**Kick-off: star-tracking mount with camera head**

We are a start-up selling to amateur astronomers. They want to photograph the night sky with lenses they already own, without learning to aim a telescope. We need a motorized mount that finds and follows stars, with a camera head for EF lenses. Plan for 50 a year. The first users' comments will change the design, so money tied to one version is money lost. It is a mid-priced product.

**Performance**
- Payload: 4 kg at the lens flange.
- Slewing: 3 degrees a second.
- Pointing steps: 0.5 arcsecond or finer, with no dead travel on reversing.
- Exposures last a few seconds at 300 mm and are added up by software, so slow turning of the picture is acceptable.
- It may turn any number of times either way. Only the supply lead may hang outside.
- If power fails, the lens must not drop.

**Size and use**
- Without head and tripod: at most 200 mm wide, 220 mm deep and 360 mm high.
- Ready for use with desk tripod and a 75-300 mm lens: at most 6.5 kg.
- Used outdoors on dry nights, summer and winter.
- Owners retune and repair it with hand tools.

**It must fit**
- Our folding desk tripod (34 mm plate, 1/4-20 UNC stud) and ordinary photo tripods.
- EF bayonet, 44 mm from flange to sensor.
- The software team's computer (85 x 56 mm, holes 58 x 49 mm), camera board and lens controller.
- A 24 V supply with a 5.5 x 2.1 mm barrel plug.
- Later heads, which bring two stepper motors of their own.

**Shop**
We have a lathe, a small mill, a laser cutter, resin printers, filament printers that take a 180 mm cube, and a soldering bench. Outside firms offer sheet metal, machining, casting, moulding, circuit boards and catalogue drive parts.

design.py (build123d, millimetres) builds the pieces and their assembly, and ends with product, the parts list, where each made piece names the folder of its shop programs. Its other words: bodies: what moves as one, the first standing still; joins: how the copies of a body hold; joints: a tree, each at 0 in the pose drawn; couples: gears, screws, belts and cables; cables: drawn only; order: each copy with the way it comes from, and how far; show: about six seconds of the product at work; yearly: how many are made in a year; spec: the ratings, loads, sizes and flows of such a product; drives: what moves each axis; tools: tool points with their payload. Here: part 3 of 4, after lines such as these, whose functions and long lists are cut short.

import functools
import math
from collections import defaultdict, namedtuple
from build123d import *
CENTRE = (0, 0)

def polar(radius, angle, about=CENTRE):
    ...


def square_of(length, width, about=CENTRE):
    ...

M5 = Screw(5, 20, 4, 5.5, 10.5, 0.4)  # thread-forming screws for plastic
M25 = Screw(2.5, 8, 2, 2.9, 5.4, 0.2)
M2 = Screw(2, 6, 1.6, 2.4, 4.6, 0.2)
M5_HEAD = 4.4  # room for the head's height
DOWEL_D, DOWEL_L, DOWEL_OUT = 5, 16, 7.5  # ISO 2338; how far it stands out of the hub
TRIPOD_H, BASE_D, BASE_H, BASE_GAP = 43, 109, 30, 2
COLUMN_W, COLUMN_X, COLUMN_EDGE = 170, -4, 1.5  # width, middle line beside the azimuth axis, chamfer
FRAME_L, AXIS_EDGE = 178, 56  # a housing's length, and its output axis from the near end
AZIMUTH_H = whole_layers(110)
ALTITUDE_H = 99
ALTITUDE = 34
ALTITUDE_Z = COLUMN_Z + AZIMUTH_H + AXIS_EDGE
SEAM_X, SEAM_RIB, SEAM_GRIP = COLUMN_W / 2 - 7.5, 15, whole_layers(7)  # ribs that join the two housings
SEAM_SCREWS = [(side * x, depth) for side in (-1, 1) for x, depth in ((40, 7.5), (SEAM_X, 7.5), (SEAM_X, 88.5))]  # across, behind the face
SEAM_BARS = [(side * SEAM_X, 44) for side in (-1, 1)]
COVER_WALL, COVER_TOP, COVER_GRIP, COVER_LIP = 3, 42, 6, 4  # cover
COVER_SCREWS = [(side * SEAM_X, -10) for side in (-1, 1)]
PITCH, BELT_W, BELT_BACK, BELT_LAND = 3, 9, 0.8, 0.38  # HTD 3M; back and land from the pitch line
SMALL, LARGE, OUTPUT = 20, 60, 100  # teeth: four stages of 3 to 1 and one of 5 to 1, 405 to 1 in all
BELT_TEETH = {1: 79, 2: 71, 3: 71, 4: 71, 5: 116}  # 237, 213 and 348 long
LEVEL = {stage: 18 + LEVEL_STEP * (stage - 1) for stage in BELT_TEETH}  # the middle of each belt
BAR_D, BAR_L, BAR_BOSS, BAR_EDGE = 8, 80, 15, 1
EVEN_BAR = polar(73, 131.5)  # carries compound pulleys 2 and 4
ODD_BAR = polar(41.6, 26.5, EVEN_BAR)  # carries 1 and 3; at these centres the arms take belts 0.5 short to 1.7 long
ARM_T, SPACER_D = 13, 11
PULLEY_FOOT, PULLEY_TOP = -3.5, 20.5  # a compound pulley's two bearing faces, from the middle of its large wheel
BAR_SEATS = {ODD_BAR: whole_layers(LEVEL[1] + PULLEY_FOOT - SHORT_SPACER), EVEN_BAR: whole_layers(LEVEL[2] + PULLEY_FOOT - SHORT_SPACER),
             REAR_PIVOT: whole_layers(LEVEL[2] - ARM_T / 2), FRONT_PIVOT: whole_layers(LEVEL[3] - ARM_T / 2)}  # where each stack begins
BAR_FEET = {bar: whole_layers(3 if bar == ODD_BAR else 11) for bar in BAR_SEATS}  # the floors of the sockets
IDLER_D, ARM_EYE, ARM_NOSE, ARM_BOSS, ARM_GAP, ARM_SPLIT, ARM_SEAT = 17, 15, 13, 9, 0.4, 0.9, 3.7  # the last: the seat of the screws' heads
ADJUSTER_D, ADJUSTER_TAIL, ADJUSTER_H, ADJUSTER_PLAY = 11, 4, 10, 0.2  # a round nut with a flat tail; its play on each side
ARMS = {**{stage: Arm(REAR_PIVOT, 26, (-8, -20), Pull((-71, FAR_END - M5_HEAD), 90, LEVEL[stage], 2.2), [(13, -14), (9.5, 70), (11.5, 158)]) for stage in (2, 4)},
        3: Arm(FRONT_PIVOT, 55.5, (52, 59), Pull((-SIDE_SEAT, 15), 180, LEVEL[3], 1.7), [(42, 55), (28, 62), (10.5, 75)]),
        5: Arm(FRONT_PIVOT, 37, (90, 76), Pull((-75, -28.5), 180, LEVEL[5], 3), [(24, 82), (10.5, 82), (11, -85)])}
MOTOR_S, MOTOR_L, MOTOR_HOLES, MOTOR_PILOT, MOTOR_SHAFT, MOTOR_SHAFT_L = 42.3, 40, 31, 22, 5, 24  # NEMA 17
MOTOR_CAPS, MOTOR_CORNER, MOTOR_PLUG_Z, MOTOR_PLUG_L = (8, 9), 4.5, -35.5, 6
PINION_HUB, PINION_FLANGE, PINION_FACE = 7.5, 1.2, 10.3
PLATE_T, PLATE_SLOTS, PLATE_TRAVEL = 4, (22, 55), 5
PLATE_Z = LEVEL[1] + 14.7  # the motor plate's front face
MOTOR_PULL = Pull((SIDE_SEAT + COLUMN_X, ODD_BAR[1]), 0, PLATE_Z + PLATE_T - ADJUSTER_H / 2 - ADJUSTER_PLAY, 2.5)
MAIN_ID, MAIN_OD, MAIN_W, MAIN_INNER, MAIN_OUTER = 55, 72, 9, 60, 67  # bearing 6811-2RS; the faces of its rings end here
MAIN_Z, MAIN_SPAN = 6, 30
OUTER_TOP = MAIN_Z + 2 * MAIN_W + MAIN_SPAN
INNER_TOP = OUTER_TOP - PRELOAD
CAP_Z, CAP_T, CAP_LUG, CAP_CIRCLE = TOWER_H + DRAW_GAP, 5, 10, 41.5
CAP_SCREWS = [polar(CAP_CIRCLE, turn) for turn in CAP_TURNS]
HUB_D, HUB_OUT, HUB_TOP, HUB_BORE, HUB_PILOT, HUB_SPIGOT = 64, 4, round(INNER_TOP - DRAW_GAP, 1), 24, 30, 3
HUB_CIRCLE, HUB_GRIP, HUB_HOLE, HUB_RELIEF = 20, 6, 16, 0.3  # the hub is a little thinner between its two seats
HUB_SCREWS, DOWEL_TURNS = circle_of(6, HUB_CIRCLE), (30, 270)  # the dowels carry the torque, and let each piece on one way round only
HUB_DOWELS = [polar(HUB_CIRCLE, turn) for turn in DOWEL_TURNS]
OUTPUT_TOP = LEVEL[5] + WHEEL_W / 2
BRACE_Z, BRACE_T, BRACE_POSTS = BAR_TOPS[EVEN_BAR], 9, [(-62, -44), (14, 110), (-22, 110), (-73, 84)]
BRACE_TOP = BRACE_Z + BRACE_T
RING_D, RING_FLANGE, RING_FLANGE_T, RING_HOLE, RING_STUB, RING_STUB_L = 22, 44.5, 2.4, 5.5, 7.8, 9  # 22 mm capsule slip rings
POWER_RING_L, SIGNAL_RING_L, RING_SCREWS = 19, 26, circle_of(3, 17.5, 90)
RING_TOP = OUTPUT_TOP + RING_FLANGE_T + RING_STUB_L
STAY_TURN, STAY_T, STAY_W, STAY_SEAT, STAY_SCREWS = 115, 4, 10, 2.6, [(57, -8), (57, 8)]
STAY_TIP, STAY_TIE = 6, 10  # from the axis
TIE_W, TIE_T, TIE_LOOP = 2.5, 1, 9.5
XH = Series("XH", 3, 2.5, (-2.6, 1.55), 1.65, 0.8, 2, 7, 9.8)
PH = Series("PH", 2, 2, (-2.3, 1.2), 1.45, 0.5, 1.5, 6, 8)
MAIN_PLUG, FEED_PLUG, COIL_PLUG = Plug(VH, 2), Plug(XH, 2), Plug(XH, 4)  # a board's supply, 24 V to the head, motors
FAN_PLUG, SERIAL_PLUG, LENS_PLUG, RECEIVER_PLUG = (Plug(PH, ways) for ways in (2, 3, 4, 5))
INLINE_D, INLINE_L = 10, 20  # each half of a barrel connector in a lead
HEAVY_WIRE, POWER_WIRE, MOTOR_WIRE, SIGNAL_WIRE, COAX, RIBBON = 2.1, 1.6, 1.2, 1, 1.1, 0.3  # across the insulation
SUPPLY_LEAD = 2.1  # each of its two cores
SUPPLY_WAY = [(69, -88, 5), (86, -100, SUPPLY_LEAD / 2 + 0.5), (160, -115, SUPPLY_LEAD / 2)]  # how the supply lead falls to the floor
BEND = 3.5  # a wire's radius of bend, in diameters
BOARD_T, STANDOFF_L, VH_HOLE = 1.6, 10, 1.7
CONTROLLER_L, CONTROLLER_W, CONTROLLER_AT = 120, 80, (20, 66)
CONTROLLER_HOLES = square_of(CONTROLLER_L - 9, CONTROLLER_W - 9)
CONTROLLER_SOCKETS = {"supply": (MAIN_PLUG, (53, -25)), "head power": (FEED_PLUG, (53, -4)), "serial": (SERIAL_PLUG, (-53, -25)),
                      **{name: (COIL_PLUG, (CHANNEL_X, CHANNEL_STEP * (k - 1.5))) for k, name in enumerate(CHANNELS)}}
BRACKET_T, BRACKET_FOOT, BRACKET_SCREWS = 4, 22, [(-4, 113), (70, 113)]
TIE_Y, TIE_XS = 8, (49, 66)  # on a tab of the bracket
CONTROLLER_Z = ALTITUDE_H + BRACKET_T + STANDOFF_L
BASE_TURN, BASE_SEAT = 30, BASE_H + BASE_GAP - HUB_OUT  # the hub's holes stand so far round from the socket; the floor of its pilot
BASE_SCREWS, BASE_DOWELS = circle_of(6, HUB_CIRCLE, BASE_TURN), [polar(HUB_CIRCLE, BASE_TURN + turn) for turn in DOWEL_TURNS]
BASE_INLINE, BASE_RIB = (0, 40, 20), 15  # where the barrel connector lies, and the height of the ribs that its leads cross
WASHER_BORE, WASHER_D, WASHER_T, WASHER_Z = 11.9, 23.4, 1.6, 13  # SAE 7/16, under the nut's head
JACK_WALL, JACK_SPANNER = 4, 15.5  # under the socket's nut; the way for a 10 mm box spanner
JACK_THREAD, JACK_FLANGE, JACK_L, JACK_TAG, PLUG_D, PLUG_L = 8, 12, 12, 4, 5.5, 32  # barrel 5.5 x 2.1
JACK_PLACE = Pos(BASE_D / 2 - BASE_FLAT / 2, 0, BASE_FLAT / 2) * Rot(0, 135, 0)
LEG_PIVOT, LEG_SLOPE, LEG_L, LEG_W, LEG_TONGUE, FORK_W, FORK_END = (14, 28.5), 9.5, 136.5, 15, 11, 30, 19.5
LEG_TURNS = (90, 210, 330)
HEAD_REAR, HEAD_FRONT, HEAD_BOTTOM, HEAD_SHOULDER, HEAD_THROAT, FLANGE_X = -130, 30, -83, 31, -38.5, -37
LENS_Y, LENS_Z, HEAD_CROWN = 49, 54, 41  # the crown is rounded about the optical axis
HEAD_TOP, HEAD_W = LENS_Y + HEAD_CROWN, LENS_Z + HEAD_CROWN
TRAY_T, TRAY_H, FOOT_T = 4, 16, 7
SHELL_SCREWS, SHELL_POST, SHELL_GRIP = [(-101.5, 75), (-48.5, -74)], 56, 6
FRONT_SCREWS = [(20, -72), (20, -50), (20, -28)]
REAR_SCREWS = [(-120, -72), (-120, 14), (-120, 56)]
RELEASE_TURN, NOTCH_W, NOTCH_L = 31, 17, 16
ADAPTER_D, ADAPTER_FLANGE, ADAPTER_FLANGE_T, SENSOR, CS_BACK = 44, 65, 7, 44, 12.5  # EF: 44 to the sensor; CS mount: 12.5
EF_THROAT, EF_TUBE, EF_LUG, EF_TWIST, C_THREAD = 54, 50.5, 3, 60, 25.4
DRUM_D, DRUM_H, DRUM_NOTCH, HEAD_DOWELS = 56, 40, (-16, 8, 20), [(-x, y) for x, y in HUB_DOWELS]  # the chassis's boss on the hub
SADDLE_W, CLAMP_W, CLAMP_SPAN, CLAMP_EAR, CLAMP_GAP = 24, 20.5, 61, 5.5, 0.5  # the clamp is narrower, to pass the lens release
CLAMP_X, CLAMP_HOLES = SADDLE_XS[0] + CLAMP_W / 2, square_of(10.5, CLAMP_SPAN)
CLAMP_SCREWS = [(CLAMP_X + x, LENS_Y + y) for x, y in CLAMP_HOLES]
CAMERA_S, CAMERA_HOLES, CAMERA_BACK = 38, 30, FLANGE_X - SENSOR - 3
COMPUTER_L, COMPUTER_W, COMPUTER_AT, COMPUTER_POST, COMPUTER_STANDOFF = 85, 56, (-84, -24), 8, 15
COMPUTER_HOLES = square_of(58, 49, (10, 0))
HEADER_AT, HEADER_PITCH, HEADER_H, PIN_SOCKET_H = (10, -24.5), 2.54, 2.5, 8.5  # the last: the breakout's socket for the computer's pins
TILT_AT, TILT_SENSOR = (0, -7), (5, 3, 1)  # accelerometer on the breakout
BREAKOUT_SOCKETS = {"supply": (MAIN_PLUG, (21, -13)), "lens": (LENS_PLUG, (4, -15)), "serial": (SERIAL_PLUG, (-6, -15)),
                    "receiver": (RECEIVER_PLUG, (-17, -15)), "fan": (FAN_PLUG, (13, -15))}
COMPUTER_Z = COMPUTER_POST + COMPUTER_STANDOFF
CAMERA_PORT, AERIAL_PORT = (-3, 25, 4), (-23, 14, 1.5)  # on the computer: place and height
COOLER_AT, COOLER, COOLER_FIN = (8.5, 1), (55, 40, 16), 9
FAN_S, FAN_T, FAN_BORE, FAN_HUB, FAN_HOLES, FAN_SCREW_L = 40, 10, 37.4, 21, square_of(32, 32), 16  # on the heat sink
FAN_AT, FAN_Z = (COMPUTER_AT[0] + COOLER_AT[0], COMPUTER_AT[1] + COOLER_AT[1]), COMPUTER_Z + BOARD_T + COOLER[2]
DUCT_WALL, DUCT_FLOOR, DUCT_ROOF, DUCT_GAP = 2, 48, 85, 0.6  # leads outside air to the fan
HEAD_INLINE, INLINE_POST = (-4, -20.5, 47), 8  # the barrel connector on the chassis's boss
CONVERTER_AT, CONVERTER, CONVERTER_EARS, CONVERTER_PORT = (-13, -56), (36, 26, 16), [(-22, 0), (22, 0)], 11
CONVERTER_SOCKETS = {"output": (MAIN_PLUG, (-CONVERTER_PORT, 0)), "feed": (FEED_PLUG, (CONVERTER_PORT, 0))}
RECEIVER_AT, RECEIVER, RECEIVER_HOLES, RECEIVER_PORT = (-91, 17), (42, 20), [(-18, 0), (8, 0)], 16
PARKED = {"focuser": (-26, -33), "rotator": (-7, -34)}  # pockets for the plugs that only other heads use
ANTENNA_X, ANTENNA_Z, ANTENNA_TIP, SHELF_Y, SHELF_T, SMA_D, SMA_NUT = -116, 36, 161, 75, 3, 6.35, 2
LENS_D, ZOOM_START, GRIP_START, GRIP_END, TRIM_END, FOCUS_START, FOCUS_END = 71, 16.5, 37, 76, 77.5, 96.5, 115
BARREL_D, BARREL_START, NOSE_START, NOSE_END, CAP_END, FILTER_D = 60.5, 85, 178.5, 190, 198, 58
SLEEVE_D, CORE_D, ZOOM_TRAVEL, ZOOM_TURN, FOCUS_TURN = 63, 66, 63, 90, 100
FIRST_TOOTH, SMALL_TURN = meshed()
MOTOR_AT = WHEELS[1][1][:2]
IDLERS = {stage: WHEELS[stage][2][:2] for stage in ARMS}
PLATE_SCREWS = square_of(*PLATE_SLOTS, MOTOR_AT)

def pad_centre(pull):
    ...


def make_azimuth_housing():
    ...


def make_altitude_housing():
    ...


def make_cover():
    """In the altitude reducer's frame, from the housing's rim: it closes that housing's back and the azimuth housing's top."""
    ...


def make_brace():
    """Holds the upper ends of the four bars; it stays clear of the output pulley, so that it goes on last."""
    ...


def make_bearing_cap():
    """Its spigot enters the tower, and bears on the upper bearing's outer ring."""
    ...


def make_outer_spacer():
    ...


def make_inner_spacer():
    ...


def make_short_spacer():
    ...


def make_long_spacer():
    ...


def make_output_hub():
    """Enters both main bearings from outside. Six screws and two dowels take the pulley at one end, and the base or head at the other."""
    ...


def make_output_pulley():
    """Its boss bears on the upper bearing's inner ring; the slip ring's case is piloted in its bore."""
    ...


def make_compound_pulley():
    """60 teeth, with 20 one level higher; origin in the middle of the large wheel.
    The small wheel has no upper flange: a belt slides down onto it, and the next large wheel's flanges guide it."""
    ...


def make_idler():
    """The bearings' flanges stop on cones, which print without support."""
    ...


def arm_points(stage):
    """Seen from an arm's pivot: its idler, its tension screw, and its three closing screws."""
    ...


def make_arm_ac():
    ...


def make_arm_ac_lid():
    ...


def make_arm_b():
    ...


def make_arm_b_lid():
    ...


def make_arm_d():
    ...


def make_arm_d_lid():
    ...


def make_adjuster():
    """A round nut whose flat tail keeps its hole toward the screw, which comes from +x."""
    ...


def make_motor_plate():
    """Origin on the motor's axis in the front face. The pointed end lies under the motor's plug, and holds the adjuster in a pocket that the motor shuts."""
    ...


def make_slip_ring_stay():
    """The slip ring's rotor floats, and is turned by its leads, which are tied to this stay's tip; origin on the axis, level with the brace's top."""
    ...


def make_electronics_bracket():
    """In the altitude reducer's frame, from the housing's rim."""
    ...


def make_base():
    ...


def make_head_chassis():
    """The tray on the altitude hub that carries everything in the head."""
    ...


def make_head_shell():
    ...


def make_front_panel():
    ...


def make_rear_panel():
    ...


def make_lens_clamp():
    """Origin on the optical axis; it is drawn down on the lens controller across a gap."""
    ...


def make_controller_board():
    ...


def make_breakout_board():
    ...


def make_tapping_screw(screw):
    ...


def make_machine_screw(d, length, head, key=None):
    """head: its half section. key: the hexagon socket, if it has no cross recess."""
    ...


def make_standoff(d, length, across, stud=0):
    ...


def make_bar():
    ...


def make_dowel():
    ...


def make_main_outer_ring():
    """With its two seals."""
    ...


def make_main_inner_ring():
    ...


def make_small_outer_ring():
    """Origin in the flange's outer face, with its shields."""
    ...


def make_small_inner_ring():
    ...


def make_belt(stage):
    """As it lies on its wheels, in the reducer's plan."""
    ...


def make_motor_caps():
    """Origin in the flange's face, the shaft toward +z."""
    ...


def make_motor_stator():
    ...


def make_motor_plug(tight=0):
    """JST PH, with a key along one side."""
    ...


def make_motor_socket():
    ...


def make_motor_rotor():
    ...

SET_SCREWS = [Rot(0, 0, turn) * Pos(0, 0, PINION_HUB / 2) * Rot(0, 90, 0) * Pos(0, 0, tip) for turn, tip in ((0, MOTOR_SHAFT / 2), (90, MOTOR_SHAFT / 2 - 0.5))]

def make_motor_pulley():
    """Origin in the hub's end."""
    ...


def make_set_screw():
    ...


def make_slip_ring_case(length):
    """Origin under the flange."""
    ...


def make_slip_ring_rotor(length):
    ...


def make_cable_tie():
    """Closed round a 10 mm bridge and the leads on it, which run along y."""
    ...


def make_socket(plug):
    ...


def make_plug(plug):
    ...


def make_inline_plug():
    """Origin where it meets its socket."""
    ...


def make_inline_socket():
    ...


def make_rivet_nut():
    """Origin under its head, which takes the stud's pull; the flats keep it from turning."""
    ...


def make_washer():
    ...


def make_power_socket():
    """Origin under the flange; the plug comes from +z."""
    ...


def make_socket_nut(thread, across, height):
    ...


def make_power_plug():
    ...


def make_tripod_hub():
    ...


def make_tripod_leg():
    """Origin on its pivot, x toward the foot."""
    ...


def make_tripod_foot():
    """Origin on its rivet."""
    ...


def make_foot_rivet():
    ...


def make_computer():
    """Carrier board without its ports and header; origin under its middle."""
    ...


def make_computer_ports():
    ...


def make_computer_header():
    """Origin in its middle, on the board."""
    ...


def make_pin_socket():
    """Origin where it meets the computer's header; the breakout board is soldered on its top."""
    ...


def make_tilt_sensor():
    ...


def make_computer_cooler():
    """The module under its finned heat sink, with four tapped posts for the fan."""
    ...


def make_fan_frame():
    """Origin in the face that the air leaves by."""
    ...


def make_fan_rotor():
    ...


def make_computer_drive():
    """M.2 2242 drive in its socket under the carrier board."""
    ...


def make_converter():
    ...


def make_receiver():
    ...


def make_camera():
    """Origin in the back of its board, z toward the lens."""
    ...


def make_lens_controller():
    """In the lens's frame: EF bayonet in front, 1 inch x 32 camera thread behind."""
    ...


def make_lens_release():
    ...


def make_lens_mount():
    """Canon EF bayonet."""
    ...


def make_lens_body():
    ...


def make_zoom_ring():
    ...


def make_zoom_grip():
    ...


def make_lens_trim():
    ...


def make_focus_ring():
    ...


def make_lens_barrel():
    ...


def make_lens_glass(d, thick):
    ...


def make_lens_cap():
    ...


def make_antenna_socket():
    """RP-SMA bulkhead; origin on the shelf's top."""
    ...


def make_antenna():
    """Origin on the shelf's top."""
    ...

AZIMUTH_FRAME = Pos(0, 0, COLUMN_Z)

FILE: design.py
ALTITUDE_FRAME = Location(Plane((COLUMN_X, -AXIS_EDGE, ALTITUDE_Z), (-1, 0, 0), (0, 1, 0)))
AZIMUTH_TURN = 4 * 360 / OUTPUT - ALTITUDE  # the azimuth pulley stands four teeth further round than the other
BASE_FRAME = Pos(0, 0, TRIPOD_H) * Rot(0, 0, AZIMUTH_TURN - BASE_TURN)
HEAD_FRAME = ALTITUDE_FRAME * Pos(0, 0, -HUB_OUT) * Rot(0, 0, -ALTITUDE) * Rot(0, 180, 0)
ALONG_LENS = Location(Plane((0, LENS_Y, LENS_Z), (0, 1, 0), (1, 0, 0)))
LENS_FRAME = HEAD_FRAME * Pos(FLANGE_X, 0, 0) * ALONG_LENS
CONTROLLER_FRAME = ALTITUDE_FRAME * Pos(*CONTROLLER_AT, CONTROLLER_Z)
COMPUTER_FRAME = HEAD_FRAME * Pos(*COMPUTER_AT, COMPUTER_Z)
BREAKOUT_FRAME = COMPUTER_FRAME * Pos(*HEADER_AT, BOARD_T + HEADER_H + PIN_SOCKET_H)
CONVERTER_FRAME, RECEIVER_FRAME = (HEAD_FRAME * Pos(*at, COMPUTER_POST) for at in (CONVERTER_AT, RECEIVER_AT))
FAN_FRAME = HEAD_FRAME * Pos(*FAN_AT, FAN_Z)
FLIP, QUARTER = Rot(180, 0, 0), Rot(0, 0, -90)
X, Y, Z = (1, 0, 0), (0, 1, 0), (0, 0, 1)
DOWN = (0, 0, -1)

PLACES, BODIES = defaultdict(list), defaultdict(list, base=[])
JOINS, JOINTS, COUPLES, DRIVES, CABLES = [], [], [], [], []


def point(frame, *at):
    return list((frame * Pos(*at)).position)


def way(frame, direction=Z):
    return list((frame * Pos(*direction)).position - frame.position)


def fit(piece, body, place):
    """Notes one more copy of a piece, and gives its name."""
    PLACES[piece].append(place)
    BODIES[body].append(name := f"{piece}-{len(PLACES[piece])}")
    return name


def put(copies, frame=None, direction=Z, travel=100):
    """A step of assembly: the copies come from that direction of the frame."""
    copies = [copies] if isinstance(copies, str) else list(copies)
    return {"put": copies, "from": way(frame, direction), "travel": travel} if frame else {"put": copies}


def screwed(piece, body, frame, places, z, turn=Location(), travel=25):
    """The step that drives screws in along a frame's z, their heads seated at z."""
    return put([fit(piece, body, frame * Pos(x, y, z) * turn) for x, y in places], frame * turn, Z, travel)


def aside(name, steps, frame, direction=Z, travel=100):
    """Builds a group aside, and puts it in."""
    return [{"group": name, "steps": steps}, put(f"@{name}", frame, direction, travel)]


def hinge(name, on, frame, direction=Z, **more):
    JOINTS.append({"name": name, "type": "hinge", "on": on, "moves": name, "at": point(frame, 0, 0, 0), "axis": way(frame, direction), **more})


def fit_wheel(piece, body, frame, faces):
    """A printed wheel with a flanged bearing pressed into each side."""
    wheel = fit(piece, body, frame)
    steps = [put(wheel)]
    for place in (frame * Pos(0, 0, faces[0]), frame * Pos(0, 0, faces[1]) * FLIP):
        rings = fit("Flanged bearing outer ring", body, place), fit("Flanged bearing inner ring", "column", place)
        JOINS.append([rings[0], wheel, "press"])
        steps.append(put(rings, place, DOWN, 12))
    return wheel, steps


def plug_name(piece, plug):
    return f"{piece} {plug.ways}-way" if plug.series == XH else f"{piece} {plug.series.name} {plug.ways}-way"


def fit_sockets(body, board, frame, listed, z, turn=Location()):
    """Keyed sockets at height z of a board's frame: the step that solders them on, and the step that plugs in their leads."""
    sockets, plugs = ([fit(plug_name(piece, plug), body, frame * Pos(*at, z) * turn) for plug, at in listed] for piece in ("Socket", "Plug"))
    JOINS.extend(join for socket, plug in zip(sockets, plugs) for join in ([socket, board, "solder"], [plug, socket, "press"]))
    return put(sockets, frame, Z, 12), put(plugs, frame, Z, 15)


def fit_inline(body, place):
    """A barrel connector in a lead; its socket, toward +z, is on the supply's side."""
    pair = [fit("Inline plug", body, place), fit("Inline socket", body, place)]
    JOINS.append([*pair, "press"])  # held by its spring contact
    return pair


def fit_tension_screw(frame, pull):
    """The steps for an adjuster and for its screw."""
    nut, head = (frame * Pos(*at, pull.z) * Rot(0, 0, pull.heading) for at in (pad_centre(pull), pull.seat))
    return put(fit("Adjuster", "column", nut * Pos(ADJUSTER_PLAY, 0, 0)), frame, Z, 15), put(fit("Screw M5", "column", head * Rot(0, 90, 0)), head, X, 35)


def fit_reducer(axis, frame, housing, output, turn, ring):
    """One axis: motor, five belt stages, main bearings and slip ring. output: the body of its hub. Gives the steps of assembly."""
    sense = DOWN if output == "base" else Z  # on the azimuth axis it is the housing that turns
    at = lambda place, z: frame * Pos(*place, z)
    spacer = lambda piece, bar, z: put(fit(piece, "column", at(bar, z)), frame)


    # motor on its plate; the pulley's set screws go in with thread locker
    rotor_body, face = f"{axis} motor", at(MOTOR_AT, PLATE_Z + PLATE_T)
    shaft = face * Rot(0, 0, SMALL_TURN[1]) * FLIP
    pinion = shaft * Pos(0, 0, PLATE_Z + PLATE_T - LEVEL[1] - PINION_HUB - PINION_FLANGE - PINION_FACE / 2)
    motor = [fit(piece, "column", face * FLIP) for piece in ("Motor caps", "Motor stator", "Motor socket")] + [fit("Motor rotor", rotor_body, shaft)]
    small = {1: fit("Motor pulley", rotor_body, pinion)}
    adjuster, motor_tension = fit_tension_screw(frame, MOTOR_PULL)
    plug = fit("Motor plug", "column", face * FLIP)
    JOINS.append([plug, motor[2], "press"])
    motor_steps = [put(fit("Motor plate", "column", at(MOTOR_AT, PLATE_Z))), adjuster, put(motor, frame, Z, 35), put(plug, frame, X, 8),
                   screwed("Countersunk screw", "column", frame, square_of(MOTOR_HOLES, MOTOR_HOLES, MOTOR_AT), PLATE_Z, FLIP), put(small[1], frame, DOWN, 30),
                   *[put(fit("Set screw", rotor_body, pinion * place * Pos(0, 0, 4)), pinion * place, Z, 6) for place in SET_SCREWS]]
    hinge(rotor_body, "column", face, sense)
    tension, large, bodies = [motor_tension], {}, {1: rotor_body}

    # compound pulleys, arms and belts, level by level
    bars = [fit("Bar", "column", at(bar, foot)) for bar, foot in BAR_FEET.items()]
    steps = [put(housing), put(bars, frame), *[spacer("Short spacer", bar, BAR_SEATS[bar]) for bar in (ODD_BAR, EVEN_BAR)]]
    belts = {stage: fit(f"Belt {stage}", "column", at(CENTRE, LEVEL[stage])) for stage in BELT_TEETH}
    looped = lambda stage: {"put": [belts[stage]], "in_place": "wound"}  # an endless belt is looped over its wheel
    idlers = {}

    def arm(stage):
        piece, place = {3: "Arm B", 5: "Arm D"}.get(stage, "Arm AC"), at(ARMS[stage].pivot, LEVEL[stage])
        body = f"{axis} idler {stage}"
        idlers[stage], idler_steps = fit_wheel("Idler", body, at(IDLERS[stage], LEVEL[stage]), (-BELT_W / 2, BELT_W / 2))
        hinge(body, "column", at(IDLERS[stage], LEVEL[stage]), sense)
        adjuster, screw = fit_tension_screw(frame, ARMS[stage].pull)
        tension.append(screw)
        closing = [put(fit(piece, "column", place)), adjuster, *aside(body, idler_steps, frame, Z, 15), put(fit(f"{piece} lid", "column", place), frame, Z, 15),
                   screwed("Screw 2.5", "column", place, arm_points(stage)[2], ARM_SEAT)]
        return aside(f"{axis} arm {stage}", closing, frame)

    for stage in range(1, 5):
        bar, body = (ODD_BAR if stage % 2 else EVEN_BAR), f"{axis} pulley {stage}"
        pulley, pulley_steps = fit_wheel("Compound pulley", body, at(bar, LEVEL[stage]) * Rot(0, 0, SMALL_TURN[stage + 1]), (PULLEY_FOOT, PULLEY_TOP))
        large[stage], small[stage + 1], bodies[stage + 1] = pulley, pulley, body
        hinge(body, "column", at(bar, LEVEL[stage]), sense)
        if stage == 1:  # this belt goes on once its pulley and the motor are in, and is bent over the motor's pulley before the plate is screwed down
            steps += [*aside(body, pulley_steps, frame), *aside(rotor_body, motor_steps, frame), looped(stage), screwed("Screw M5", "column", frame, PLATE_SCREWS, PLATE_Z + PLATE_T)]
        else:
            steps += [*aside(body, [*pulley_steps, looped(stage)], frame), *arm(stage), spacer("Long spacer", ARMS[stage].pivot, LEVEL[stage] + ARM_T / 2)]
        steps.append(spacer("Short spacer", bar, LEVEL[stage] + PULLEY_TOP))

    # main bearings
    def main_bearing(outer, inner):
        return fit("Main bearing outer ring", "column", at(CENTRE, outer)), fit("Main bearing inner ring", output, at(CENTRE, inner))

    lower, upper = main_bearing(MAIN_Z, MAIN_Z), main_bearing(OUTER_TOP - MAIN_W, INNER_TOP - MAIN_W)
    steps += [put(lower, frame), put([fit("Outer spacer", "column", at(CENTRE, MAIN_Z + MAIN_W)), fit("Inner spacer", output, at(CENTRE, MAIN_Z + MAIN_W))], frame), put(upper, frame),
              put(fit("Bearing cap", "column", at(CENTRE, CAP_Z)), frame), screwed("Screw M5", "column", frame, CAP_SCREWS, CAP_Z + CAP_T)]

    # last stage
    turned_frame = frame * Rot(0, 0, turn)
    hub, large[5] = fit("Output hub", output, turned_frame), fit("Output pulley", output, turned_frame)
    dowels = [[fit("Dowel", output, turned_frame * Pos(*place, z)) for place in HUB_DOWELS] for z in (HUB_TOP + DOWEL_OUT - DOWEL_L, -HUB_OUT - DOWEL_OUT)]
    JOINS.extend([part, seat, "press"] for seat, parts in ((housing, [lower[0], upper[0], *bars]), (hub, [lower[1], upper[1], *dowels[0], *dowels[1]])) for part in parts)
    steps += [*aside(f"{axis} hub", [put(hub), put(dowels[0], frame, Z, 12), put(dowels[1], frame, DOWN, 12)], frame, DOWN, 70),
              *aside(f"{axis} output", [put(large[5]), looped(5)], frame), screwed("Screw M5", output, turned_frame, HUB_SCREWS, INNER_TOP + HUB_GRIP, travel=45),
              *arm(5), put(fit("Brace", "column", frame), frame), screwed("Screw M5", "column", frame, BRACE_POSTS, BRACE_TOP - M5_HEAD)]

    # slip ring, and the stay to which its rotor's leads are tied
    stay_frame = at(CENTRE, BRACE_TOP) * Rot(0, 0, STAY_TURN)
    case, rotor = fit(f"{ring} case", output, turned_frame * Pos(0, 0, OUTPUT_TOP)), fit(f"{ring} rotor", "column", at(CENTRE, OUTPUT_TOP))
    stay, tie = fit("Slip ring stay", "column", stay_frame), fit("Cable tie", "column", stay_frame * Pos(STAY_TIE, 0, 0) * QUARTER)
    JOINS.append([tie, stay, "tie"])
    steps += [put([case, rotor], frame, Z, 50), screwed("Screw M5", output, turned_frame, RING_SCREWS, OUTPUT_TOP + RING_FLANGE_T),
              put(stay, frame, Z, 30), screwed("Screw 2.5", "column", stay_frame, STAY_SCREWS, STAY_SEAT), {"put": [tie], "in_place": "tied"}, *tension]

    for stage in sorted(belts, reverse=True):
        COUPLES.append({"follows": bodies[stage], "drive": bodies.get(stage + 1, axis), "between": [small[stage], large[stage]], "belt": belts[stage],
                        "ratio": (OUTPUT if stage == 5 else LARGE) / SMALL})
        if stage in idlers:  # the belt isn't crossed: the idler runs on its back, and so turns the other way
            COUPLES.append({"follows": f"{axis} idler {stage}", "drive": bodies[stage], "between": [idlers[stage], small[stage]], "belt": belts[stage], "crossed": True})
    # the motor gives 0.25 N m at 1 A, some 80 N m through 405:1; the last belt bears 82 N steadily, and jumps at about twice that
    DRIVES.append({"joint": axis, "by": [motor[0], motor[-1]], "rated": 3.9, "peak": 8, "speed": 3})
    return steps


def fit_column():
    lower, upper = fit("Azimuth housing", "column", AZIMUTH_FRAME), fit("Altitude housing", "column", ALTITUDE_FRAME)
    seam = AZIMUTH_FRAME * Pos(COLUMN_X, -AXIS_EDGE, AZIMUTH_H)
    steps = fit_reducer("azimuth", AZIMUTH_FRAME, lower, "base", AZIMUTH_TURN, "Power slip ring")
    bars = [fit("Bar", "column", seam * Pos(x, depth, -BAR_L / 2)) for x, depth in SEAM_BARS]
    JOINS.extend([bar, lower, "press"] for bar in bars)
    steps += [put(bars, seam, Z, 45),
              *aside("altitude drive", fit_reducer("altitude", ALTITUDE_FRAME, upper, "head", -ALTITUDE, "Signal slip ring"), seam, Z, 45),
              screwed("Screw M5", "column", seam, SEAM_SCREWS, -SEAM_GRIP, FLIP, AZIMUTH_H + 15)]

    rim = ALTITUDE_FRAME * Pos(0, 0, ALTITUDE_H)
    bracket = fit("Electronics bracket", "column", rim)
    standoffs = [fit("Standoff M3", "column", CONTROLLER_FRAME * Pos(x, y, -STANDOFF_L)) for x, y in CONTROLLER_HOLES]
    ties = [fit("Cable tie", "column", rim * Pos(x, TIE_Y, 0)) for x in TIE_XS]
    JOINS.extend([tie, bracket, "tie"] for tie in ties)
    board = fit("Controller board", "column", CONTROLLER_FRAME)
    sockets, plugs = fit_sockets("column", board, CONTROLLER_FRAME, CONTROLLER_SOCKETS.values(), BOARD_T)
    return steps + [*aside("bracket", [put(bracket), put(standoffs, rim, Z, 15), screwed("Countersunk screw", "column", CONTROLLER_FRAME, CONTROLLER_HOLES, -STANDOFF_L - BRACKET_T, FLIP),
                                       {"put": ties, "in_place": "tied"}], rim, Z, 40),
                    screwed("Screw M5", "column", rim, BRACKET_SCREWS, BRACKET_T), *aside("controller", [put(board), sockets], rim, Z, 30),
                    screwed("Cap screw", "column", CONTROLLER_FRAME, CONTROLLER_HOLES, BOARD_T), plugs,
                    put(fit("Cover", "column", rim), rim), screwed("Screw M5", "column", rim, COVER_SCREWS, COVER_GRIP, travel=90)]

def fit_base():
    jack = BASE_FRAME * JACK_PLACE
    base, washer, nut = (fit(piece, "base", BASE_FRAME * Pos(0, 0, z)) for piece, z in (("Base", 0), ("Washer", WASHER_Z), ("Rivet nut", WASHER_Z + WASHER_T)))
    socket, plug = fit("Power socket", "base", jack), fit("Power plug", "base", jack)
    JOINS.extend([[nut, base, "press"], [plug, socket, "press"]])  # the plug is held by the socket's spring contact
    # the slip ring's lead hangs 90 out of the hub: it is plugged in by hand, and laid in the base with its slack
    inline = fit_inline("base", BASE_FRAME * Pos(*BASE_INLINE) * Rot(0, 90, 0))
    fitted = [put(base), put(washer, BASE_FRAME, Z, 25), put(nut, BASE_FRAME, Z, 35), put(socket, jack, Z, 20),
              put(fit("Power socket nut", "base", jack * Pos(0, 0, -JACK_WALL - 2)), jack, DOWN, 45), *aside("base lead", [put(inline[0]), put(inline[1], BASE_FRAME, X, 12)], BASE_FRAME, Z, 20)]
    steps = [*aside("base", fitted, BASE_FRAME, DOWN, 20), screwed("Screw M5", "base", BASE_FRAME, BASE_SCREWS, BASE_SEAT - HUB_GRIP, FLIP, 45)]
    tripod = [fit("Tripod hub", "base", Location())]
    for turn in LEG_TURNS:
        leg = Rot(0, 0, turn) * Pos(LEG_PIVOT[0], 0, LEG_PIVOT[1]) * Rot(0, LEG_SLOPE, 0)
        tripod += [fit("Tripod leg", "base", leg), fit("Tripod foot", "base", leg * Pos(LEG_L, 0, 0)), fit("Foot rivet", "base", leg * Pos(LEG_L, 0, 0) * Rot(90, 0, 0)),
                   fit("Leg bolt", "base", leg * Pos(0, -FORK_W / 2, 0) * Rot(90, 0, 0))]
    return steps + [put(tripod, BASE_FRAME, DOWN, 15), put(plug, jack, Z, 12)]


def fit_head():
    frame, shelf = HEAD_FRAME, HEAD_FRAME * Pos(ANTENNA_X, SHELF_Y, ANTENNA_Z) * Rot(-90, 0, 0)
    own = lambda piece, place=frame: fit(piece, "head", place)
    chassis = own("Head chassis")
    parked = [own(plug_name("Plug", COIL_PLUG), frame * Pos(*place, TRAY_T) * QUARTER) for place in PARKED.values()]
    inline = fit_inline("head", frame * Pos(*HEAD_INLINE) * Rot(0, -90, 0))
    JOINS.extend([plug, chassis, "press"] for plug in (*parked, inline[0]))
    steps = [put(chassis, frame, Z, 20), screwed("Screw M5", "head", frame, HUB_SCREWS, HUB_GRIP, travel=60), put(parked, frame, Z, 15),
             put(inline[0], frame, X, 20), put(inline[1], frame, (-1, 0, 0), 12)]

    # computer with its fan, converter and receiver
    header, breakout = own("Computer header", COMPUTER_FRAME * Pos(*HEADER_AT, BOARD_T)), own("Breakout board", BREAKOUT_FRAME)
    pin_socket, tilt_sensor = own("Pin socket", BREAKOUT_FRAME * Pos(0, 0, -PIN_SOCKET_H)), own("Tilt sensor", BREAKOUT_FRAME * Pos(*TILT_AT, BOARD_T))
    computer = [own(piece, COMPUTER_FRAME) for piece in ("Computer", "Computer ports", "Computer cooler", "Computer drive")] + [header]
    converter, receiver = own("Converter", CONVERTER_FRAME), own("Receiver", RECEIVER_FRAME)
    JOINS.extend([[pin_socket, header, "press"], [pin_socket, breakout, "solder"], [tilt_sensor, breakout, "solder"], *[[part, computer[0], "solder"] for part in (header, computer[1], computer[3])]])
    sockets, plugs = zip(fit_sockets("head", breakout, BREAKOUT_FRAME, BREAKOUT_SOCKETS.values(), BOARD_T, QUARTER),
                         fit_sockets("head", converter, CONVERTER_FRAME, CONVERTER_SOCKETS.values(), CONVERTER[2]),
                         fit_sockets("head", receiver, RECEIVER_FRAME, [(RECEIVER_PLUG, (RECEIVER_PORT, 0))], BOARD_T))
    hinge("fan", "head", FAN_FRAME)
    steps += [screwed("Standoff M2.5", "head", COMPUTER_FRAME, COMPUTER_HOLES, -COMPUTER_STANDOFF), *aside("computer", [put(computer), *aside("breakout", [put(breakout), put(pin_socket, frame, DOWN, 12), put(tilt_sensor, frame, Z, 12), sockets[0]], frame, Z, 15)], frame, Z, 60),
              screwed("Pan screw", "head", COMPUTER_FRAME, COMPUTER_HOLES, BOARD_T),
              put([own("Fan frame", FAN_FRAME), fit("Fan rotor", "fan", FAN_FRAME)], frame, Z, 30), screwed("Fan screw", "head", FAN_FRAME, FAN_HOLES, FAN_T),
              *aside("converter", [put(converter), sockets[1]], frame, Z, 60), screwed("Screw 2.5", "head", CONVERTER_FRAME, CONVERTER_EARS, 2),
              *aside("receiver", [put(receiver), sockets[2]], frame, Z, 60), screwed("Screw 2", "head", RECEIVER_FRAME, RECEIVER_HOLES, BOARD_T), *plugs]

    # the camera hangs free on the lens controller's thread; the pair is turned in the saddle until the release lies in its notch, and clamped
    back = frame * Pos(CAMERA_BACK, 0, 0) * ALONG_LENS
    controller = [own("Lens controller", LENS_FRAME), own("Lens release", LENS_FRAME * Rot(0, 0, RELEASE_TURN))]
    clamp = own("Lens clamp", frame * Pos(CLAMP_X, LENS_Y, LENS_Z))
    JOINS.append([controller[0], clamp, "clamp"])
    steps += [*aside("camera", [put(own("Camera", back)), put(controller, back, Z, 10)], frame, Z, 70),
              put(clamp, frame, Z, 40), screwed("Screw M5", "head", frame, CLAMP_SCREWS, LENS_Z + CLAMP_GAP / 2 + FOOT_T)]

    # panels, shell and antenna
    rear = [put(own("Rear panel")), put(own("Antenna socket", shelf), shelf, DOWN, 15), put(own("Antenna nut", shelf), shelf, Z, 12)]
    steps += [put(own("Front panel"), frame, X, 80), screwed("Screw M5", "head", frame, FRONT_SCREWS, TRAY_H + FOOT_T, travel=HEAD_W),
              *aside("rear panel", rear, frame, (-1, 0, 0), 85), screwed("Screw M5", "head", frame, REAR_SCREWS, TRAY_H + FOOT_T, travel=HEAD_W),
              put(own("Head shell"), frame, Z, 85), screwed("Screw M5", "head", frame, SHELL_SCREWS, SHELL_POST + SHELL_GRIP, travel=55), put(own("Antenna", shelf), shelf, Z, 15)]

    lens = [own(piece, LENS_FRAME) for piece in ("Lens mount", "Lens body")] + [own("Rear glass", LENS_FRAME * Pos(0, 0, 8)), fit("Focus ring", "focus", LENS_FRAME)]
    lens += [fit(piece, "zoom ring", LENS_FRAME) for piece in ("Zoom ring", "Zoom grip", "Lens trim")]
    lens += [fit("Lens barrel", "zoom", LENS_FRAME), fit("Front glass", "zoom", LENS_FRAME * Pos(0, 0, NOSE_START - 4)), fit("Lens cap", "zoom", LENS_FRAME)]
    hinge("focus", "head", LENS_FRAME, range=[0, FOCUS_TURN])
    hinge("zoom ring", "head", LENS_FRAME, range=[-ZOOM_TURN, 0])  # the cam by which it moves the barrel lies inside the bought lens
    JOINTS.append({"name": "zoom", "type": "slide", "on": "focus", "moves": "zoom", "at": point(LENS_FRAME, 0, 0, FOCUS_END), "axis": way(LENS_FRAME), "range": [-ZOOM_TRAVEL, 0],
                   "holds_by": ["Lens barrel-1", "Focus ring-1"]})
    DRIVES.append({"joint": "focus", "by": ["Lens body-1", "Focus ring-1"], "rated": 0.05, "peak": 0.1, "speed": 100})
    return steps + [{**put(lens, LENS_FRAME, Z, 80), "turn": {"at": point(LENS_FRAME, 0, 0, 0), "axis": way(LENS_FRAME), "angle": EF_TWIST}}]


JOINTS += [{"name": "azimuth", "type": "hinge", "on": "base", "moves": "column", "at": point(AZIMUTH_FRAME, 0, 0, 0), "axis": Z},
           {"name": "altitude", "type": "hinge", "on": "column", "moves": "head", "at": point(ALTITUDE_FRAME, 0, 0, 0), "axis": way(ALTITUDE_FRAME)}]
ORDER = fit_column() + fit_base() + fit_head()


# ======== Wiring
def beside(step, runs, d):
    """The step from one wire of a lead to the next, at its end and at each corner; past the first corner the wires lie close."""
    steps = [Vector(step)]
    for before, after in zip(runs, runs[1:]):
        mitre = before.normalized() + after.normalized()
        steps.append(steps[-1] - before * steps[-1].dot(mitre) / before.dot(mitre))
    return steps[:2] + [later * (d + 0.05) / steps[0].length for later in steps[2:]]


def wire(body, frame, colour, d, corners, radius=None):
    """One wire or cable, bent round at each corner."""
    corners, radius = [Vector(corner) for corner in corners], radius or BEND * d
    ways = [(b - a).normalized() for a, b in zip(corners, corners[1:])]
    through = [(corners[0], ways[0])]
    for corner, before, after in zip(corners[1:], ways, ways[1:]):
        half = math.radians(before.get_angle(after)) / 2
        middle = corner + (after - before).normalized() * radius * (1 / math.cos(half) - 1)
        through += [(corner - before * radius * math.tan(half), before), (middle, (before + after).normalized()), (corner + after * radius * math.tan(half), after)]
    through.append((corners[-1], ways[-1]))
    CABLES.append({"d": d, "finish": f"{colour} plastic", "through": [[body, point(frame, *at), way(frame, heading)] for at, heading in through]})


def lead(body, frame, colours, d, first, corners, last, radius=None):
    """Wires side by side from one row of pins to another; first, last: the step from pin to pin. They twist in the longest run."""
    corners = [Vector(corner) for corner in corners]
    runs = [b - a for a, b in zip(corners, corners[1:])]
    longest = runs.index(max(runs, key=lambda run: run.length))
    steps = beside(first, runs[:longest + 1], d) + beside(last, runs[longest:][::-1], d)[::-1]
    for k, colour in enumerate(colours):
        wire(body, frame, colour, d, [corner + step * (k - (len(colours) - 1) / 2) for corner, step in zip(corners, steps)], radius)


def seen_from(frame, other, *at):
    """A point of the other frame, in this frame's coordinates."""
    return tuple((frame.inverse() * other * Pos(*at)).position)


def dropped(plug, z):
    """The last corner of a lead, at height z over its plug, and its end."""
    return [(*plug[:2], z), plug]


def upright(plug, ways=1):
    """From a socket's pin 1 to the next that has a wire, where its row lies along y."""
    return 0, -ways * plug.series.pitch, 0


def lying(plug, ways=1):
    return -ways * plug.series.pitch, 0, 0


def plug_tops(frame, board, listed, z):
    """Where the wires leave each plug of a board."""
    return {name: seen_from(frame, board, *at, z + plug.series.mated) for name, (plug, at) in listed.items()}


POWER, SERIAL, COILS, BUS = ("red", "black"), ("orange", "white"), ("black", "green", "red", "blue"), ("red", "black", "yellow", "green")
SIGNAL_ROW, POWER_ROW = SIGNAL_WIRE + 0.05, POWER_WIRE + 0.05


def wire_base():
    jack, (x, y, z) = BASE_FRAME * JACK_PLACE, BASE_INLINE
    lead("base", Location(), ("black", "black"), SUPPLY_LEAD, way(jack, (0, SUPPLY_LEAD, 0)), [*[point(jack, 0, 0, PLUG_L + on) for on in (0, 13)], *SUPPLY_WAY], (0.4, SUPPLY_LEAD, 0), 30)
    tags, beyond = (point(JACK_PLACE, 0, 0, -JACK_L - JACK_TAG - on) for on in (0, 8))
    row, tail = (0, 0, -POWER_ROW), INLINE_L + 5
    lead("base", BASE_FRAME, POWER, POWER_WIRE, way(JACK_PLACE, (JACK_TAG, 0, 0)), [tags, beyond, (*polar(y + 5, 24), z), (x + tail, y, z), (x + INLINE_L, y, z)], row, 3 * POWER_WIRE)
    ring = seen_from(BASE_FRAME, AZIMUTH_FRAME, 0, 0, OUTPUT_TOP - POWER_RING_L)
    lead("base", BASE_FRAME, POWER, POWER_WIRE, (POWER_ROW, 0, 0), [ring, (0, 0, z), (-y - 5, 0, z), (*polar(y + 5, 150), z), (x - tail, y, z), (x - INLINE_L, y, z)], row)


def wire_column():
    frame, lower = ALTITUDE_FRAME, functools.partial(seen_from, ALTITUDE_FRAME, AZIMUTH_FRAME)
    plugs = plug_tops(frame, CONTROLLER_FRAME, CONTROLLER_SOCKETS, BOARD_T)
    low, middle, high = (CONTROLLER_Z + over for over in (21, 26, 29))  # the leads cross over the board at these three heights, and at 4 above the highest
    tied, along_stay = (z + (thick + TIE_LOOP) / 2 for z, thick in ((ALTITUDE_H, BRACKET_T), (BRACE_TOP, STAY_T)))

    def through_tie(x, z):
        return [(x, TIE_Y - 18, tied), (x, TIE_Y + 7, tied), (x, BRACKET_FOOT + 2, z)]

    # 24 V along the azimuth stay, and up behind the altitude drive
    turn_up = polar(STAY_SCREWS[0][0] + 7, STAY_TURN)
    lead("column", frame, POWER, POWER_WIRE, Vector(lower(*polar(POWER_ROW, STAY_TURN + 90), 0)) - lower(0, 0, 0),
         [lower(0, 0, RING_TOP), lower(0, 0, along_stay), lower(*turn_up, along_stay), lower(*turn_up, AZIMUTH_H + 5), *through_tie(TIE_XS[0] + 3, middle), *dropped(plugs["supply"], middle)], upright(MAIN_PLUG))

    socket = (MOTOR_AT[0] + MOTOR_S / 2 + MOTOR_PLUG_L, MOTOR_AT[1], PLATE_Z + PLATE_T - MOTOR_PLUG_Z)
    x, y, z = socket[0] + 4.5, socket[1], socket[2]
    lead("column", frame, COILS, MOTOR_WIRE, (0, 0, -PH.pitch),
         [lower(*socket), lower(x, y, z), lower(x, y, AZIMUTH_H + 15), *through_tie(TIE_XS[0] - 2, low), *dropped(plugs["azimuth"], low)], upright(COIL_PLUG))
    lane, under = TIE_XS[1] + 1, z + 14
    lead("column", frame, COILS, MOTOR_WIRE, (0, PH.pitch, 0),
         [socket, (x, y, z), (x, y, under), (x, BRACKET_FOOT, under), (lane, TIE_Y - 18, under), *through_tie(lane, low), (lane, plugs["altitude"][1], low), *dropped(plugs["altitude"], low)], upright(COIL_PLUG))

    # the twelve wires of the altitude slip ring, in three rows through the tie on its stay
    for name, colours, (i, j), z, pins in (("rotator", COILS, (0, 1), middle, upright(COIL_PLUG)), ("focuser", COILS, (0, 0), high, upright(COIL_PLUG)),
                                           ("head power", POWER, (1, -1), high + 4, upright(FEED_PLUG)), ("serial", SERIAL, (-1, -1), high + 4, upright(SERIAL_PLUG, 2))):
        stub, rise = (polar(i * SIGNAL_ROW, STAY_TURN - 90, polar(r + j * SIGNAL_ROW, STAY_TURN)) for r in (0, STAY_TIE + 7))
        level = along_stay - j * SIGNAL_ROW
        lead("column", frame, colours, SIGNAL_WIRE, (*polar(math.copysign(SIGNAL_ROW, i), STAY_TURN - 90), 0),
             [(*stub, RING_TOP), (*stub, level), (*rise, level), (*rise, z), *dropped(plugs[name], z)], pins)


def wire_head():
    frame, seen = HEAD_FRAME, functools.partial(seen_from, HEAD_FRAME)
    plugs = plug_tops(frame, BREAKOUT_FRAME, BREAKOUT_SOCKETS, BOARD_T) | plug_tops(frame, CONVERTER_FRAME, CONVERTER_SOCKETS, CONVERTER[2])
    ring, row, under_duct, over_drum = -HUB_OUT - OUTPUT_TOP + SIGNAL_RING_L, (SIGNAL_ROW, 0, 0), DUCT_FLOOR - 4, DRUM_H + 16
    past_duct, over_plugs = FAN_AT[1] - FAN_S / 2 - 7, under_duct + PIN_SOCKET_H  # where leads from under the duct may rise, and how far
    x, y, z = HEAD_INLINE

    def arch(colours, d, first, start, height, end, last, by=()):
        lead("head", frame, colours, d, first, [*dropped(start, height)[::-1], *[(*corner, height) for corner in by], *dropped(end, height)], last)

    # 24 V from the slip ring, with 100 of free lead, to the converter; 5 V from there to the computer and the fan
    lead("head", frame, POWER, SIGNAL_WIRE, row, [(-3, 4, ring), (-3, 4, z), (x - INLINE_L - 8, 4, z), (x - INLINE_L - 8, y, z), (x - INLINE_L, y, z)], (0, 0, SIGNAL_ROW))
    lead("head", frame, POWER, POWER_WIRE, (0, 0, POWER_ROW), [(x + INLINE_L, y, z), (x + INLINE_L + 7, y, z), (x + INLINE_L + 7, plugs["feed"][1], z), *dropped(plugs["feed"], z)], upright(FEED_PLUG))
    arch(POWER, HEAVY_WIRE, upright(MAIN_PLUG), plugs["output"], over_drum + PIN_SOCKET_H, plugs["supply"], lying(MAIN_PLUG))
    lead("head", frame, POWER, SIGNAL_WIRE, (-SIGNAL_ROW, 0, 0), [(plugs["fan"][0], FAN_AT[1] - FAN_S / 2, under_duct), (plugs["fan"][0], past_duct, under_duct), *dropped(plugs["fan"], over_plugs)], lying(FAN_PLUG))
    # the serial pair is crossed over: orange, on which the controller sends, goes to pin 3
    arch(SERIAL[::-1], SIGNAL_WIRE, row, (3, 4, ring), over_drum + 9, plugs["serial"], lying(SERIAL_PLUG, 2), by=[(-45, -52)])
    for k, place in enumerate(PARKED.values()):
        arch(COILS, SIGNAL_WIRE, (-SIGNAL_ROW, 0, 0), (-3 + 6 * k, -3, ring), over_drum + 2 + 3 * k, (*place, TRAY_T + XH.mated), lying(COIL_PLUG))
    receiver, lane = seen(RECEIVER_FRAME, RECEIVER_PORT, 0, BOARD_T + PH.mated), FAN_AT[0] - COOLER[0] / 2 - 4.5
    lead("head", frame, (*BUS, "white"), SIGNAL_WIRE, upright(RECEIVER_PLUG),
         [*dropped(receiver, under_duct)[::-1], (lane, receiver[1], under_duct), (lane, past_duct, under_duct), (lane, plugs["receiver"][1], over_plugs), *dropped(plugs["receiver"], over_plugs)],
         lying(RECEIVER_PLUG))
    x, (y, z) = FLANGE_X - ADAPTER_FLANGE_T, polar(ADAPTER_FLANGE / 2 - 3.5, 135, (LENS_Y, LENS_Z))
    lead("head", frame, BUS, SIGNAL_WIRE, (0, 0, SIGNAL_ROW), [(x, y, z), (x - 5, y, z), (x - 5, -50, z), *dropped(plugs["lens"], z)], lying(LENS_PLUG))
    camera, aerial = (seen(COMPUTER_FRAME, x, y, BOARD_T + height) for x, y, height in (CAMERA_PORT, AERIAL_PORT))
    loop = LENS_Z + CAMERA_S / 2 + 6
    wire("head", frame, "white", RIBBON, [*dropped((CAMERA_BACK - 1.5, LENS_Y, LENS_Z + 16), loop)[::-1], *dropped(camera, loop)], 6)
    wire("head", frame, "grey", COAX, [(ANTENNA_X, SHELF_Y - SHELF_T - 8, ANTENNA_Z), (ANTENNA_X, 35, ANTENNA_Z), (aerial[0], 20, ANTENNA_Z), *dropped(aerial, ANTENNA_Z)], 6)


wire_base()
wire_column()
wire_head()


def copies(piece, shape):
    return [place * shape for place in PLACES[piece]]


if __name__ == "__main__":
    assembly = Compound(children=[
        *copies("Azimuth housing", make_azimuth_housing()),  # Azimuth housing
        *copies("Altitude housing", make_altitude_housing()),  # Altitude housing
        *copies("Cover", make_cover()),  # Cover
        *copies("Brace", make_brace()),  # Brace
        *copies("Bearing cap", make_bearing_cap()),  # Bearing cap
        *copies("Outer spacer", make_outer_spacer()),  # Outer spacer
        *copies("Inner spacer", make_inner_spacer()),  # Inner spacer
        *copies("Short spacer", make_short_spacer()),  # Short spacer
        *copies("Long spacer", make_long_spacer()),  # Long spacer
        *copies("Output hub", make_output_hub()),  # Output hub
        *copies("Output pulley", make_output_pulley()),  # Output pulley
        *copies("Compound pulley", make_compound_pulley()),  # Compound pulley
        *copies("Idler", make_idler()),  # Idler
        *copies("Arm AC", make_arm_ac()),  # Arm AC
        *copies("Arm AC lid", make_arm_ac_lid()),  # Arm AC lid
        *copies("Arm B", make_arm_b()),  # Arm B
        *copies("Arm B lid", make_arm_b_lid()),  # Arm B lid
        *copies("Arm D", make_arm_d()),  # Arm D
        *copies("Arm D lid", make_arm_d_lid()),  # Arm D lid
        *copies("Adjuster", make_adjuster()),  # Adjuster
        *copies("Motor plate", make_motor_plate()),  # Motor plate
        *copies("Slip ring stay", make_slip_ring_stay()),  # Slip ring stay
        *copies("Electronics bracket", make_electronics_bracket()),  # Electronics bracket
        *copies("Base", make_base()),  # Base
        *copies("Head chassis", make_head_chassis()),  # Head chassis
        *copies("Head shell", make_head_shell()),  # Head shell
        *copies("Front panel", make_front_panel()),  # Front panel
        *copies("Rear panel", make_rear_panel()),  # Rear panel
        *copies("Lens clamp", make_lens_clamp()),  # Lens clamp
        *copies("Controller board", make_controller_board()),  # Controller board
        *copies("Breakout board", make_breakout_board()),  # Breakout board
        *copies("Screw M5", make_tapping_screw(M5)),  # Screw M5
        *copies("Screw 2.5", make_tapping_screw(M25)),  # Screw 2.5
        *copies("Screw 2", make_tapping_screw(M2)),  # Screw 2
        *copies("Countersunk screw", make_machine_screw(3, 8, [(1.5, -1.86), (3.36, 0)], key=2)),  # Countersunk screw
        *copies("Cap screw", make_machine_screw(3, 6, [(1.5, 0), (2.75, 0), (2.75, 2.7), (2.5, 3)], key=2.5)),  # Cap screw
        *copies("Pan screw", make_machine_screw(2.5, 4, [(1.25, 0), (2.5, 0), (2.5, 0.95), (1.45, 2.1)])),  # Pan screw
        *copies("Fan screw", make_machine_screw(3, FAN_SCREW_L, [(1.5, 0), (2.8, 0), (2.8, 1.1), (1.6, 2.4)])),  # Fan screw
        *copies("Set screw", make_set_screw()),  # Set screw
        *copies("Standoff M3", make_standoff(3, STANDOFF_L, 5.5)),  # Standoff M3
        *copies("Standoff M2.5", make_standoff(2.5, COMPUTER_STANDOFF, 5, stud=6)),  # Standoff M2.5
        *copies("Bar", make_bar()),  # Bar
        *copies("Dowel", make_dowel()),  # Dowel
        *copies("Main bearing outer ring", make_main_outer_ring()),  # Main bearing outer ring
        *copies("Main bearing inner ring", make_main_inner_ring()),  # Main bearing inner ring
        *copies("Flanged bearing outer ring", make_small_outer_ring()),  # Flanged bearing outer ring
        *copies("Flanged bearing inner ring", make_small_inner_ring()),  # Flanged bearing inner ring
        *copies("Belt 1", make_belt(1)),  # Belt 1
        *copies("Belt 2", make_belt(2)),  # Belt 2
        *copies("Belt 3", make_belt(3)),  # Belt 3
        *copies("Belt 4", make_belt(4)),  # Belt 4
        *copies("Belt 5", make_belt(5)),  # Belt 5
        *copies("Motor caps", make_motor_caps()),  # Motor caps
        *copies("Motor stator", make_motor_stator()),  # Motor stator
        *copies("Motor socket", make_motor_socket()),  # Motor socket
        *copies("Motor plug", make_motor_plug()),  # Motor plug
        *copies("Motor rotor", make_motor_rotor()),  # Motor rotor
        *copies("Motor pulley", make_motor_pulley()),  # Motor pulley
        *copies("Inline plug", make_inline_plug()),  # Inline plug
        *copies("Inline socket", make_inline_socket()),  # Inline socket
        *copies("Socket 2-way", make_socket(FEED_PLUG)),  # Socket 2-way
        *copies("Socket 4-way", make_socket(COIL_PLUG)),  # Socket 4-way
        *copies("Socket VH 2-way", make_socket(MAIN_PLUG)),  # Socket VH 2-way
        *copies("Socket PH 2-way", make_socket(FAN_PLUG)),  # Socket PH 2-way
        *copies("Socket PH 3-way", make_socket(SERIAL_PLUG)),  # Socket PH 3-way
        *copies("Socket PH 4-way", make_socket(LENS_PLUG)),  # Socket PH 4-way
        *copies("Socket PH 5-way", make_socket(RECEIVER_PLUG)),  # Socket PH 5-way
        *copies("Plug 2-way", make_plug(FEED_PLUG)),  # Plug 2-way
        *copies("Plug 4-way", make_plug(COIL_PLUG)),  # Plug 4-way
        *copies("Plug VH 2-way", make_plug(MAIN_PLUG)),  # Plug VH 2-way
        *copies("Plug PH 2-way", make_plug(FAN_PLUG)),  # Plug PH 2-way
        *copies("Plug PH 3-way", make_plug(SERIAL_PLUG)),  # Plug PH 3-way
        *copies("Plug PH 4-way", make_plug(LENS_PLUG)),  # Plug PH 4-way
        *copies("Plug PH 5-way", make_plug(RECEIVER_PLUG)),  # Plug PH 5-way
        *copies("Power slip ring case", make_slip_ring_case(POWER_RING_L)),  # Power slip ring case
        *copies("Power slip ring rotor", make_slip_ring_rotor(POWER_RING_L)),  # Power slip ring rotor
        *copies("Signal slip ring case", make_slip_ring_case(SIGNAL_RING_L)),  # Signal slip ring case
        *copies("Signal slip ring rotor", make_slip_ring_rotor(SIGNAL_RING_L)),  # Signal slip ring rotor
        *copies("Cable tie", make_cable_tie()),  # Cable tie
        *copies("Rivet nut", make_rivet_nut()),  # Rivet nut
        *copies("Washer", make_washer()),  # Washer
        *copies("Power socket", make_power_socket()),  # Power socket
        *copies("Power socket nut", make_socket_nut(JACK_THREAD, 10, 2)),  # Power socket nut
        *copies("Power plug", make_power_plug()),  # Power plug
        *copies("Tripod hub", make_tripod_hub()),  # Tripod hub
        *copies("Tripod leg", make_tripod_leg()),  # Tripod leg
        *copies("Tripod foot", make_tripod_foot()),  # Tripod foot
        *copies("Foot rivet", make_foot_rivet()),  # Foot rivet
        *copies("Leg bolt", make_machine_screw(4, FORK_W + 0.5, [(2, 0), (3.7, 0), (3.5, 0.8), (1.8, 2)], key=2.5)),  # Leg bolt
        *copies("Computer", make_computer()),  # Computer
        *copies("Computer ports", make_computer_ports()),  # Computer ports
        *copies("Computer header", make_computer_header()),  # Computer header
        *copies("Pin socket", make_pin_socket()),  # Pin socket
        *copies("Tilt sensor", make_tilt_sensor()),  # Tilt sensor
        *copies("Computer cooler", make_computer_cooler()),  # Computer cooler
        *copies("Computer drive", make_computer_drive()),  # Computer drive
        *copies("Fan frame", make_fan_frame()),  # Fan frame
        *copies("Fan rotor", make_fan_rotor()),  # Fan rotor
        *copies("Converter", make_converter()),  # Converter
        *copies("Receiver", make_receiver()),  # Receiver
        *copies("Camera", make_camera()),  # Camera
        *copies("Lens controller", make_lens_controller()),  # Lens controller
        *copies("Lens release", make_lens_release()),  # Lens release
        *copies("Antenna socket", make_antenna_socket()),  # Antenna socket
        *copies("Antenna nut", make_socket_nut(SMA_D, 8, SMA_NUT)),  # Antenna nut
        *copies("Antenna", make_antenna()),  # Antenna
        *copies("Lens mount", make_lens_mount()),  # Lens mount
        *copies("Lens body", make_lens_body()),  # Lens body
        *copies("Zoom ring", make_zoom_ring()),  # Zoom ring
        *copies("Zoom grip", make_zoom_grip()),  # Zoom grip
        *copies("Lens trim", make_lens_trim()),  # Lens trim
        *copies("Rear glass", make_lens_glass(34, 6)),  # Rear glass
        *copies("Focus ring", make_focus_ring()),  # Focus ring
        *copies("Lens barrel", make_lens_barrel()),  # Lens barrel
        *copies("Front glass", make_lens_glass(53, 9)),  # Front glass
        *copies("Lens cap", make_lens_cap()),  # Lens cap
    ])


def printed(folder):
    return {"folder": folder, "material": "PETG", "finish": "#2c2b2e plastic"}


def bought(name, material, finish, grams, *threads, **more):
    return {"bought": name, "material": material, "finish": finish, "grams": grams, **({"threads": list(threads)} if threads else {}), **more}


def thread(male, d, pitch, z0, z1, at=CENTRE):
    return {"male": male, "d": d, "pitch": pitch, "from": [*at, z0], "to": [*at, z1]}


MOTOR = "NEMA 17 stepper motor 42 x 40, 0.9 degree, D shaft 5, 0.42 N m at 1.7 A"
MAIN_BEARING, SMALL_BEARING = "sealed ball bearing 6811-2RS, 55 x 72 x 9", "flanged ball bearing MF128ZZ, 8 x 12 x 3.5"
POWER_RING, SIGNAL_RING = "capsule slip ring 22 mm, 2 circuits, 10 A", "capsule slip ring 22 mm, 12 circuits, 2 A"
TRIPOD, LENS = "folding desk tripod with 1/4-20 stud", "autofocus zoom lens EF 75-300 mm f/4-5.6 with focus motor and cap"
COMPUTER, ADAPTER = "single-board computer 85 x 56, 8 GB, 5 V 15 W, with heat sink and 256 GB drive", "lens controller, EF bayonet to CS thread"
SOCKET, BULKHEAD = "DC barrel socket 5.5 x 2.1 for panels, M8, 24 V 5 A", "RP-SMA bulkhead socket with lead"
FAN = "axial fan 40 x 40 x 10, 5 V 0.9 W, 11 m3/h"
BLACK = "#1d1d1f plastic"

product = {
    "name": "Telescope mount with EF astrograph head",
    "yearly": 50,
    "pieces": {
        **{piece: printed(piece.lower().replace(" ", "_")) for piece in (
            "Azimuth housing", "Altitude housing", "Cover", "Brace", "Bearing cap", "Outer spacer", "Inner spacer", "Short spacer", "Long spacer", "Output hub", "Output pulley",
            "Compound pulley", "Idler", "Arm AC", "Arm AC lid", "Arm B", "Arm B lid", "Arm D", "Arm D lid", "Adjuster", "Motor plate", "Slip ring stay", "Electronics bracket", "Base",
            "Head chassis", "Head shell", "Front panel", "Rear panel", "Lens clamp")},
        "Controller board": {"folder": "controller_board", "material": "FR4", "finish": "green"},
        "Breakout board": {"folder": "breakout_board", "material": "FR4", "finish": "green"},
        "Screw M5": {"bought": "TAPPING 5x20", "finish": "blackened steel"},
        "Screw 2.5": {"bought": "TAPPING 2.5x8"},
        "Screw 2": {"bought": "TAPPING 2x6"},
        "Countersunk screw": {"bought": "ISO10642 M3x8"},
        "Cap screw": {"bought": "ISO4762 M3x6"},
        "Pan screw": {"bought": "ISO7045 M2.5x4"},
        "Fan screw": {"bought": "ISO7045 M3x16"},
        "Set screw": {"bought": "ISO4026 M3x4"},
        "Dowel": {"bought": "ISO2338 5x16"},
        "Standoff M3": bought("brass pillar M3 x 10, hexagonal, tapped at both ends", "brass", "brass", 1.8, thread(False, 3, 0.5, 0, 5), thread(False, 3, 0.5, STANDOFF_L, 5)),
        "Standoff M2.5": bought("brass pillar M2.5 x 15, hexagonal, with a stud of 6", "brass", "brass", 2.8,
                                thread(True, 2.5, -0.45, 0, -6), thread(False, 2.5, 0.45, COMPUTER_STANDOFF, COMPUTER_STANDOFF - 5)),
        "Bar": bought("hardened and ground shaft 8 g6 x 80", "hardened shaft steel", "ground steel", 31.5),
        "Main bearing outer ring": bought(MAIN_BEARING, "bearing steel", "ground steel", 41),
        "Main bearing inner ring": bought(MAIN_BEARING, "bearing steel", "ground steel", 42),
        "Flanged bearing outer ring": bought(SMALL_BEARING, "bearing steel", "ground steel", 0.7),
        "Flanged bearing inner ring": bought(SMALL_BEARING, "bearing steel", "ground steel", 0.5),
        **{f"Belt {stage}": bought(f"timing belt round-tooth 3 mm, 9 wide, endless, {teeth * PITCH} long, {teeth} teeth", "rubber", "black rubber", round(0.059 * teeth, 1), flexible=True)
           for stage, teeth in BELT_TEETH.items()},
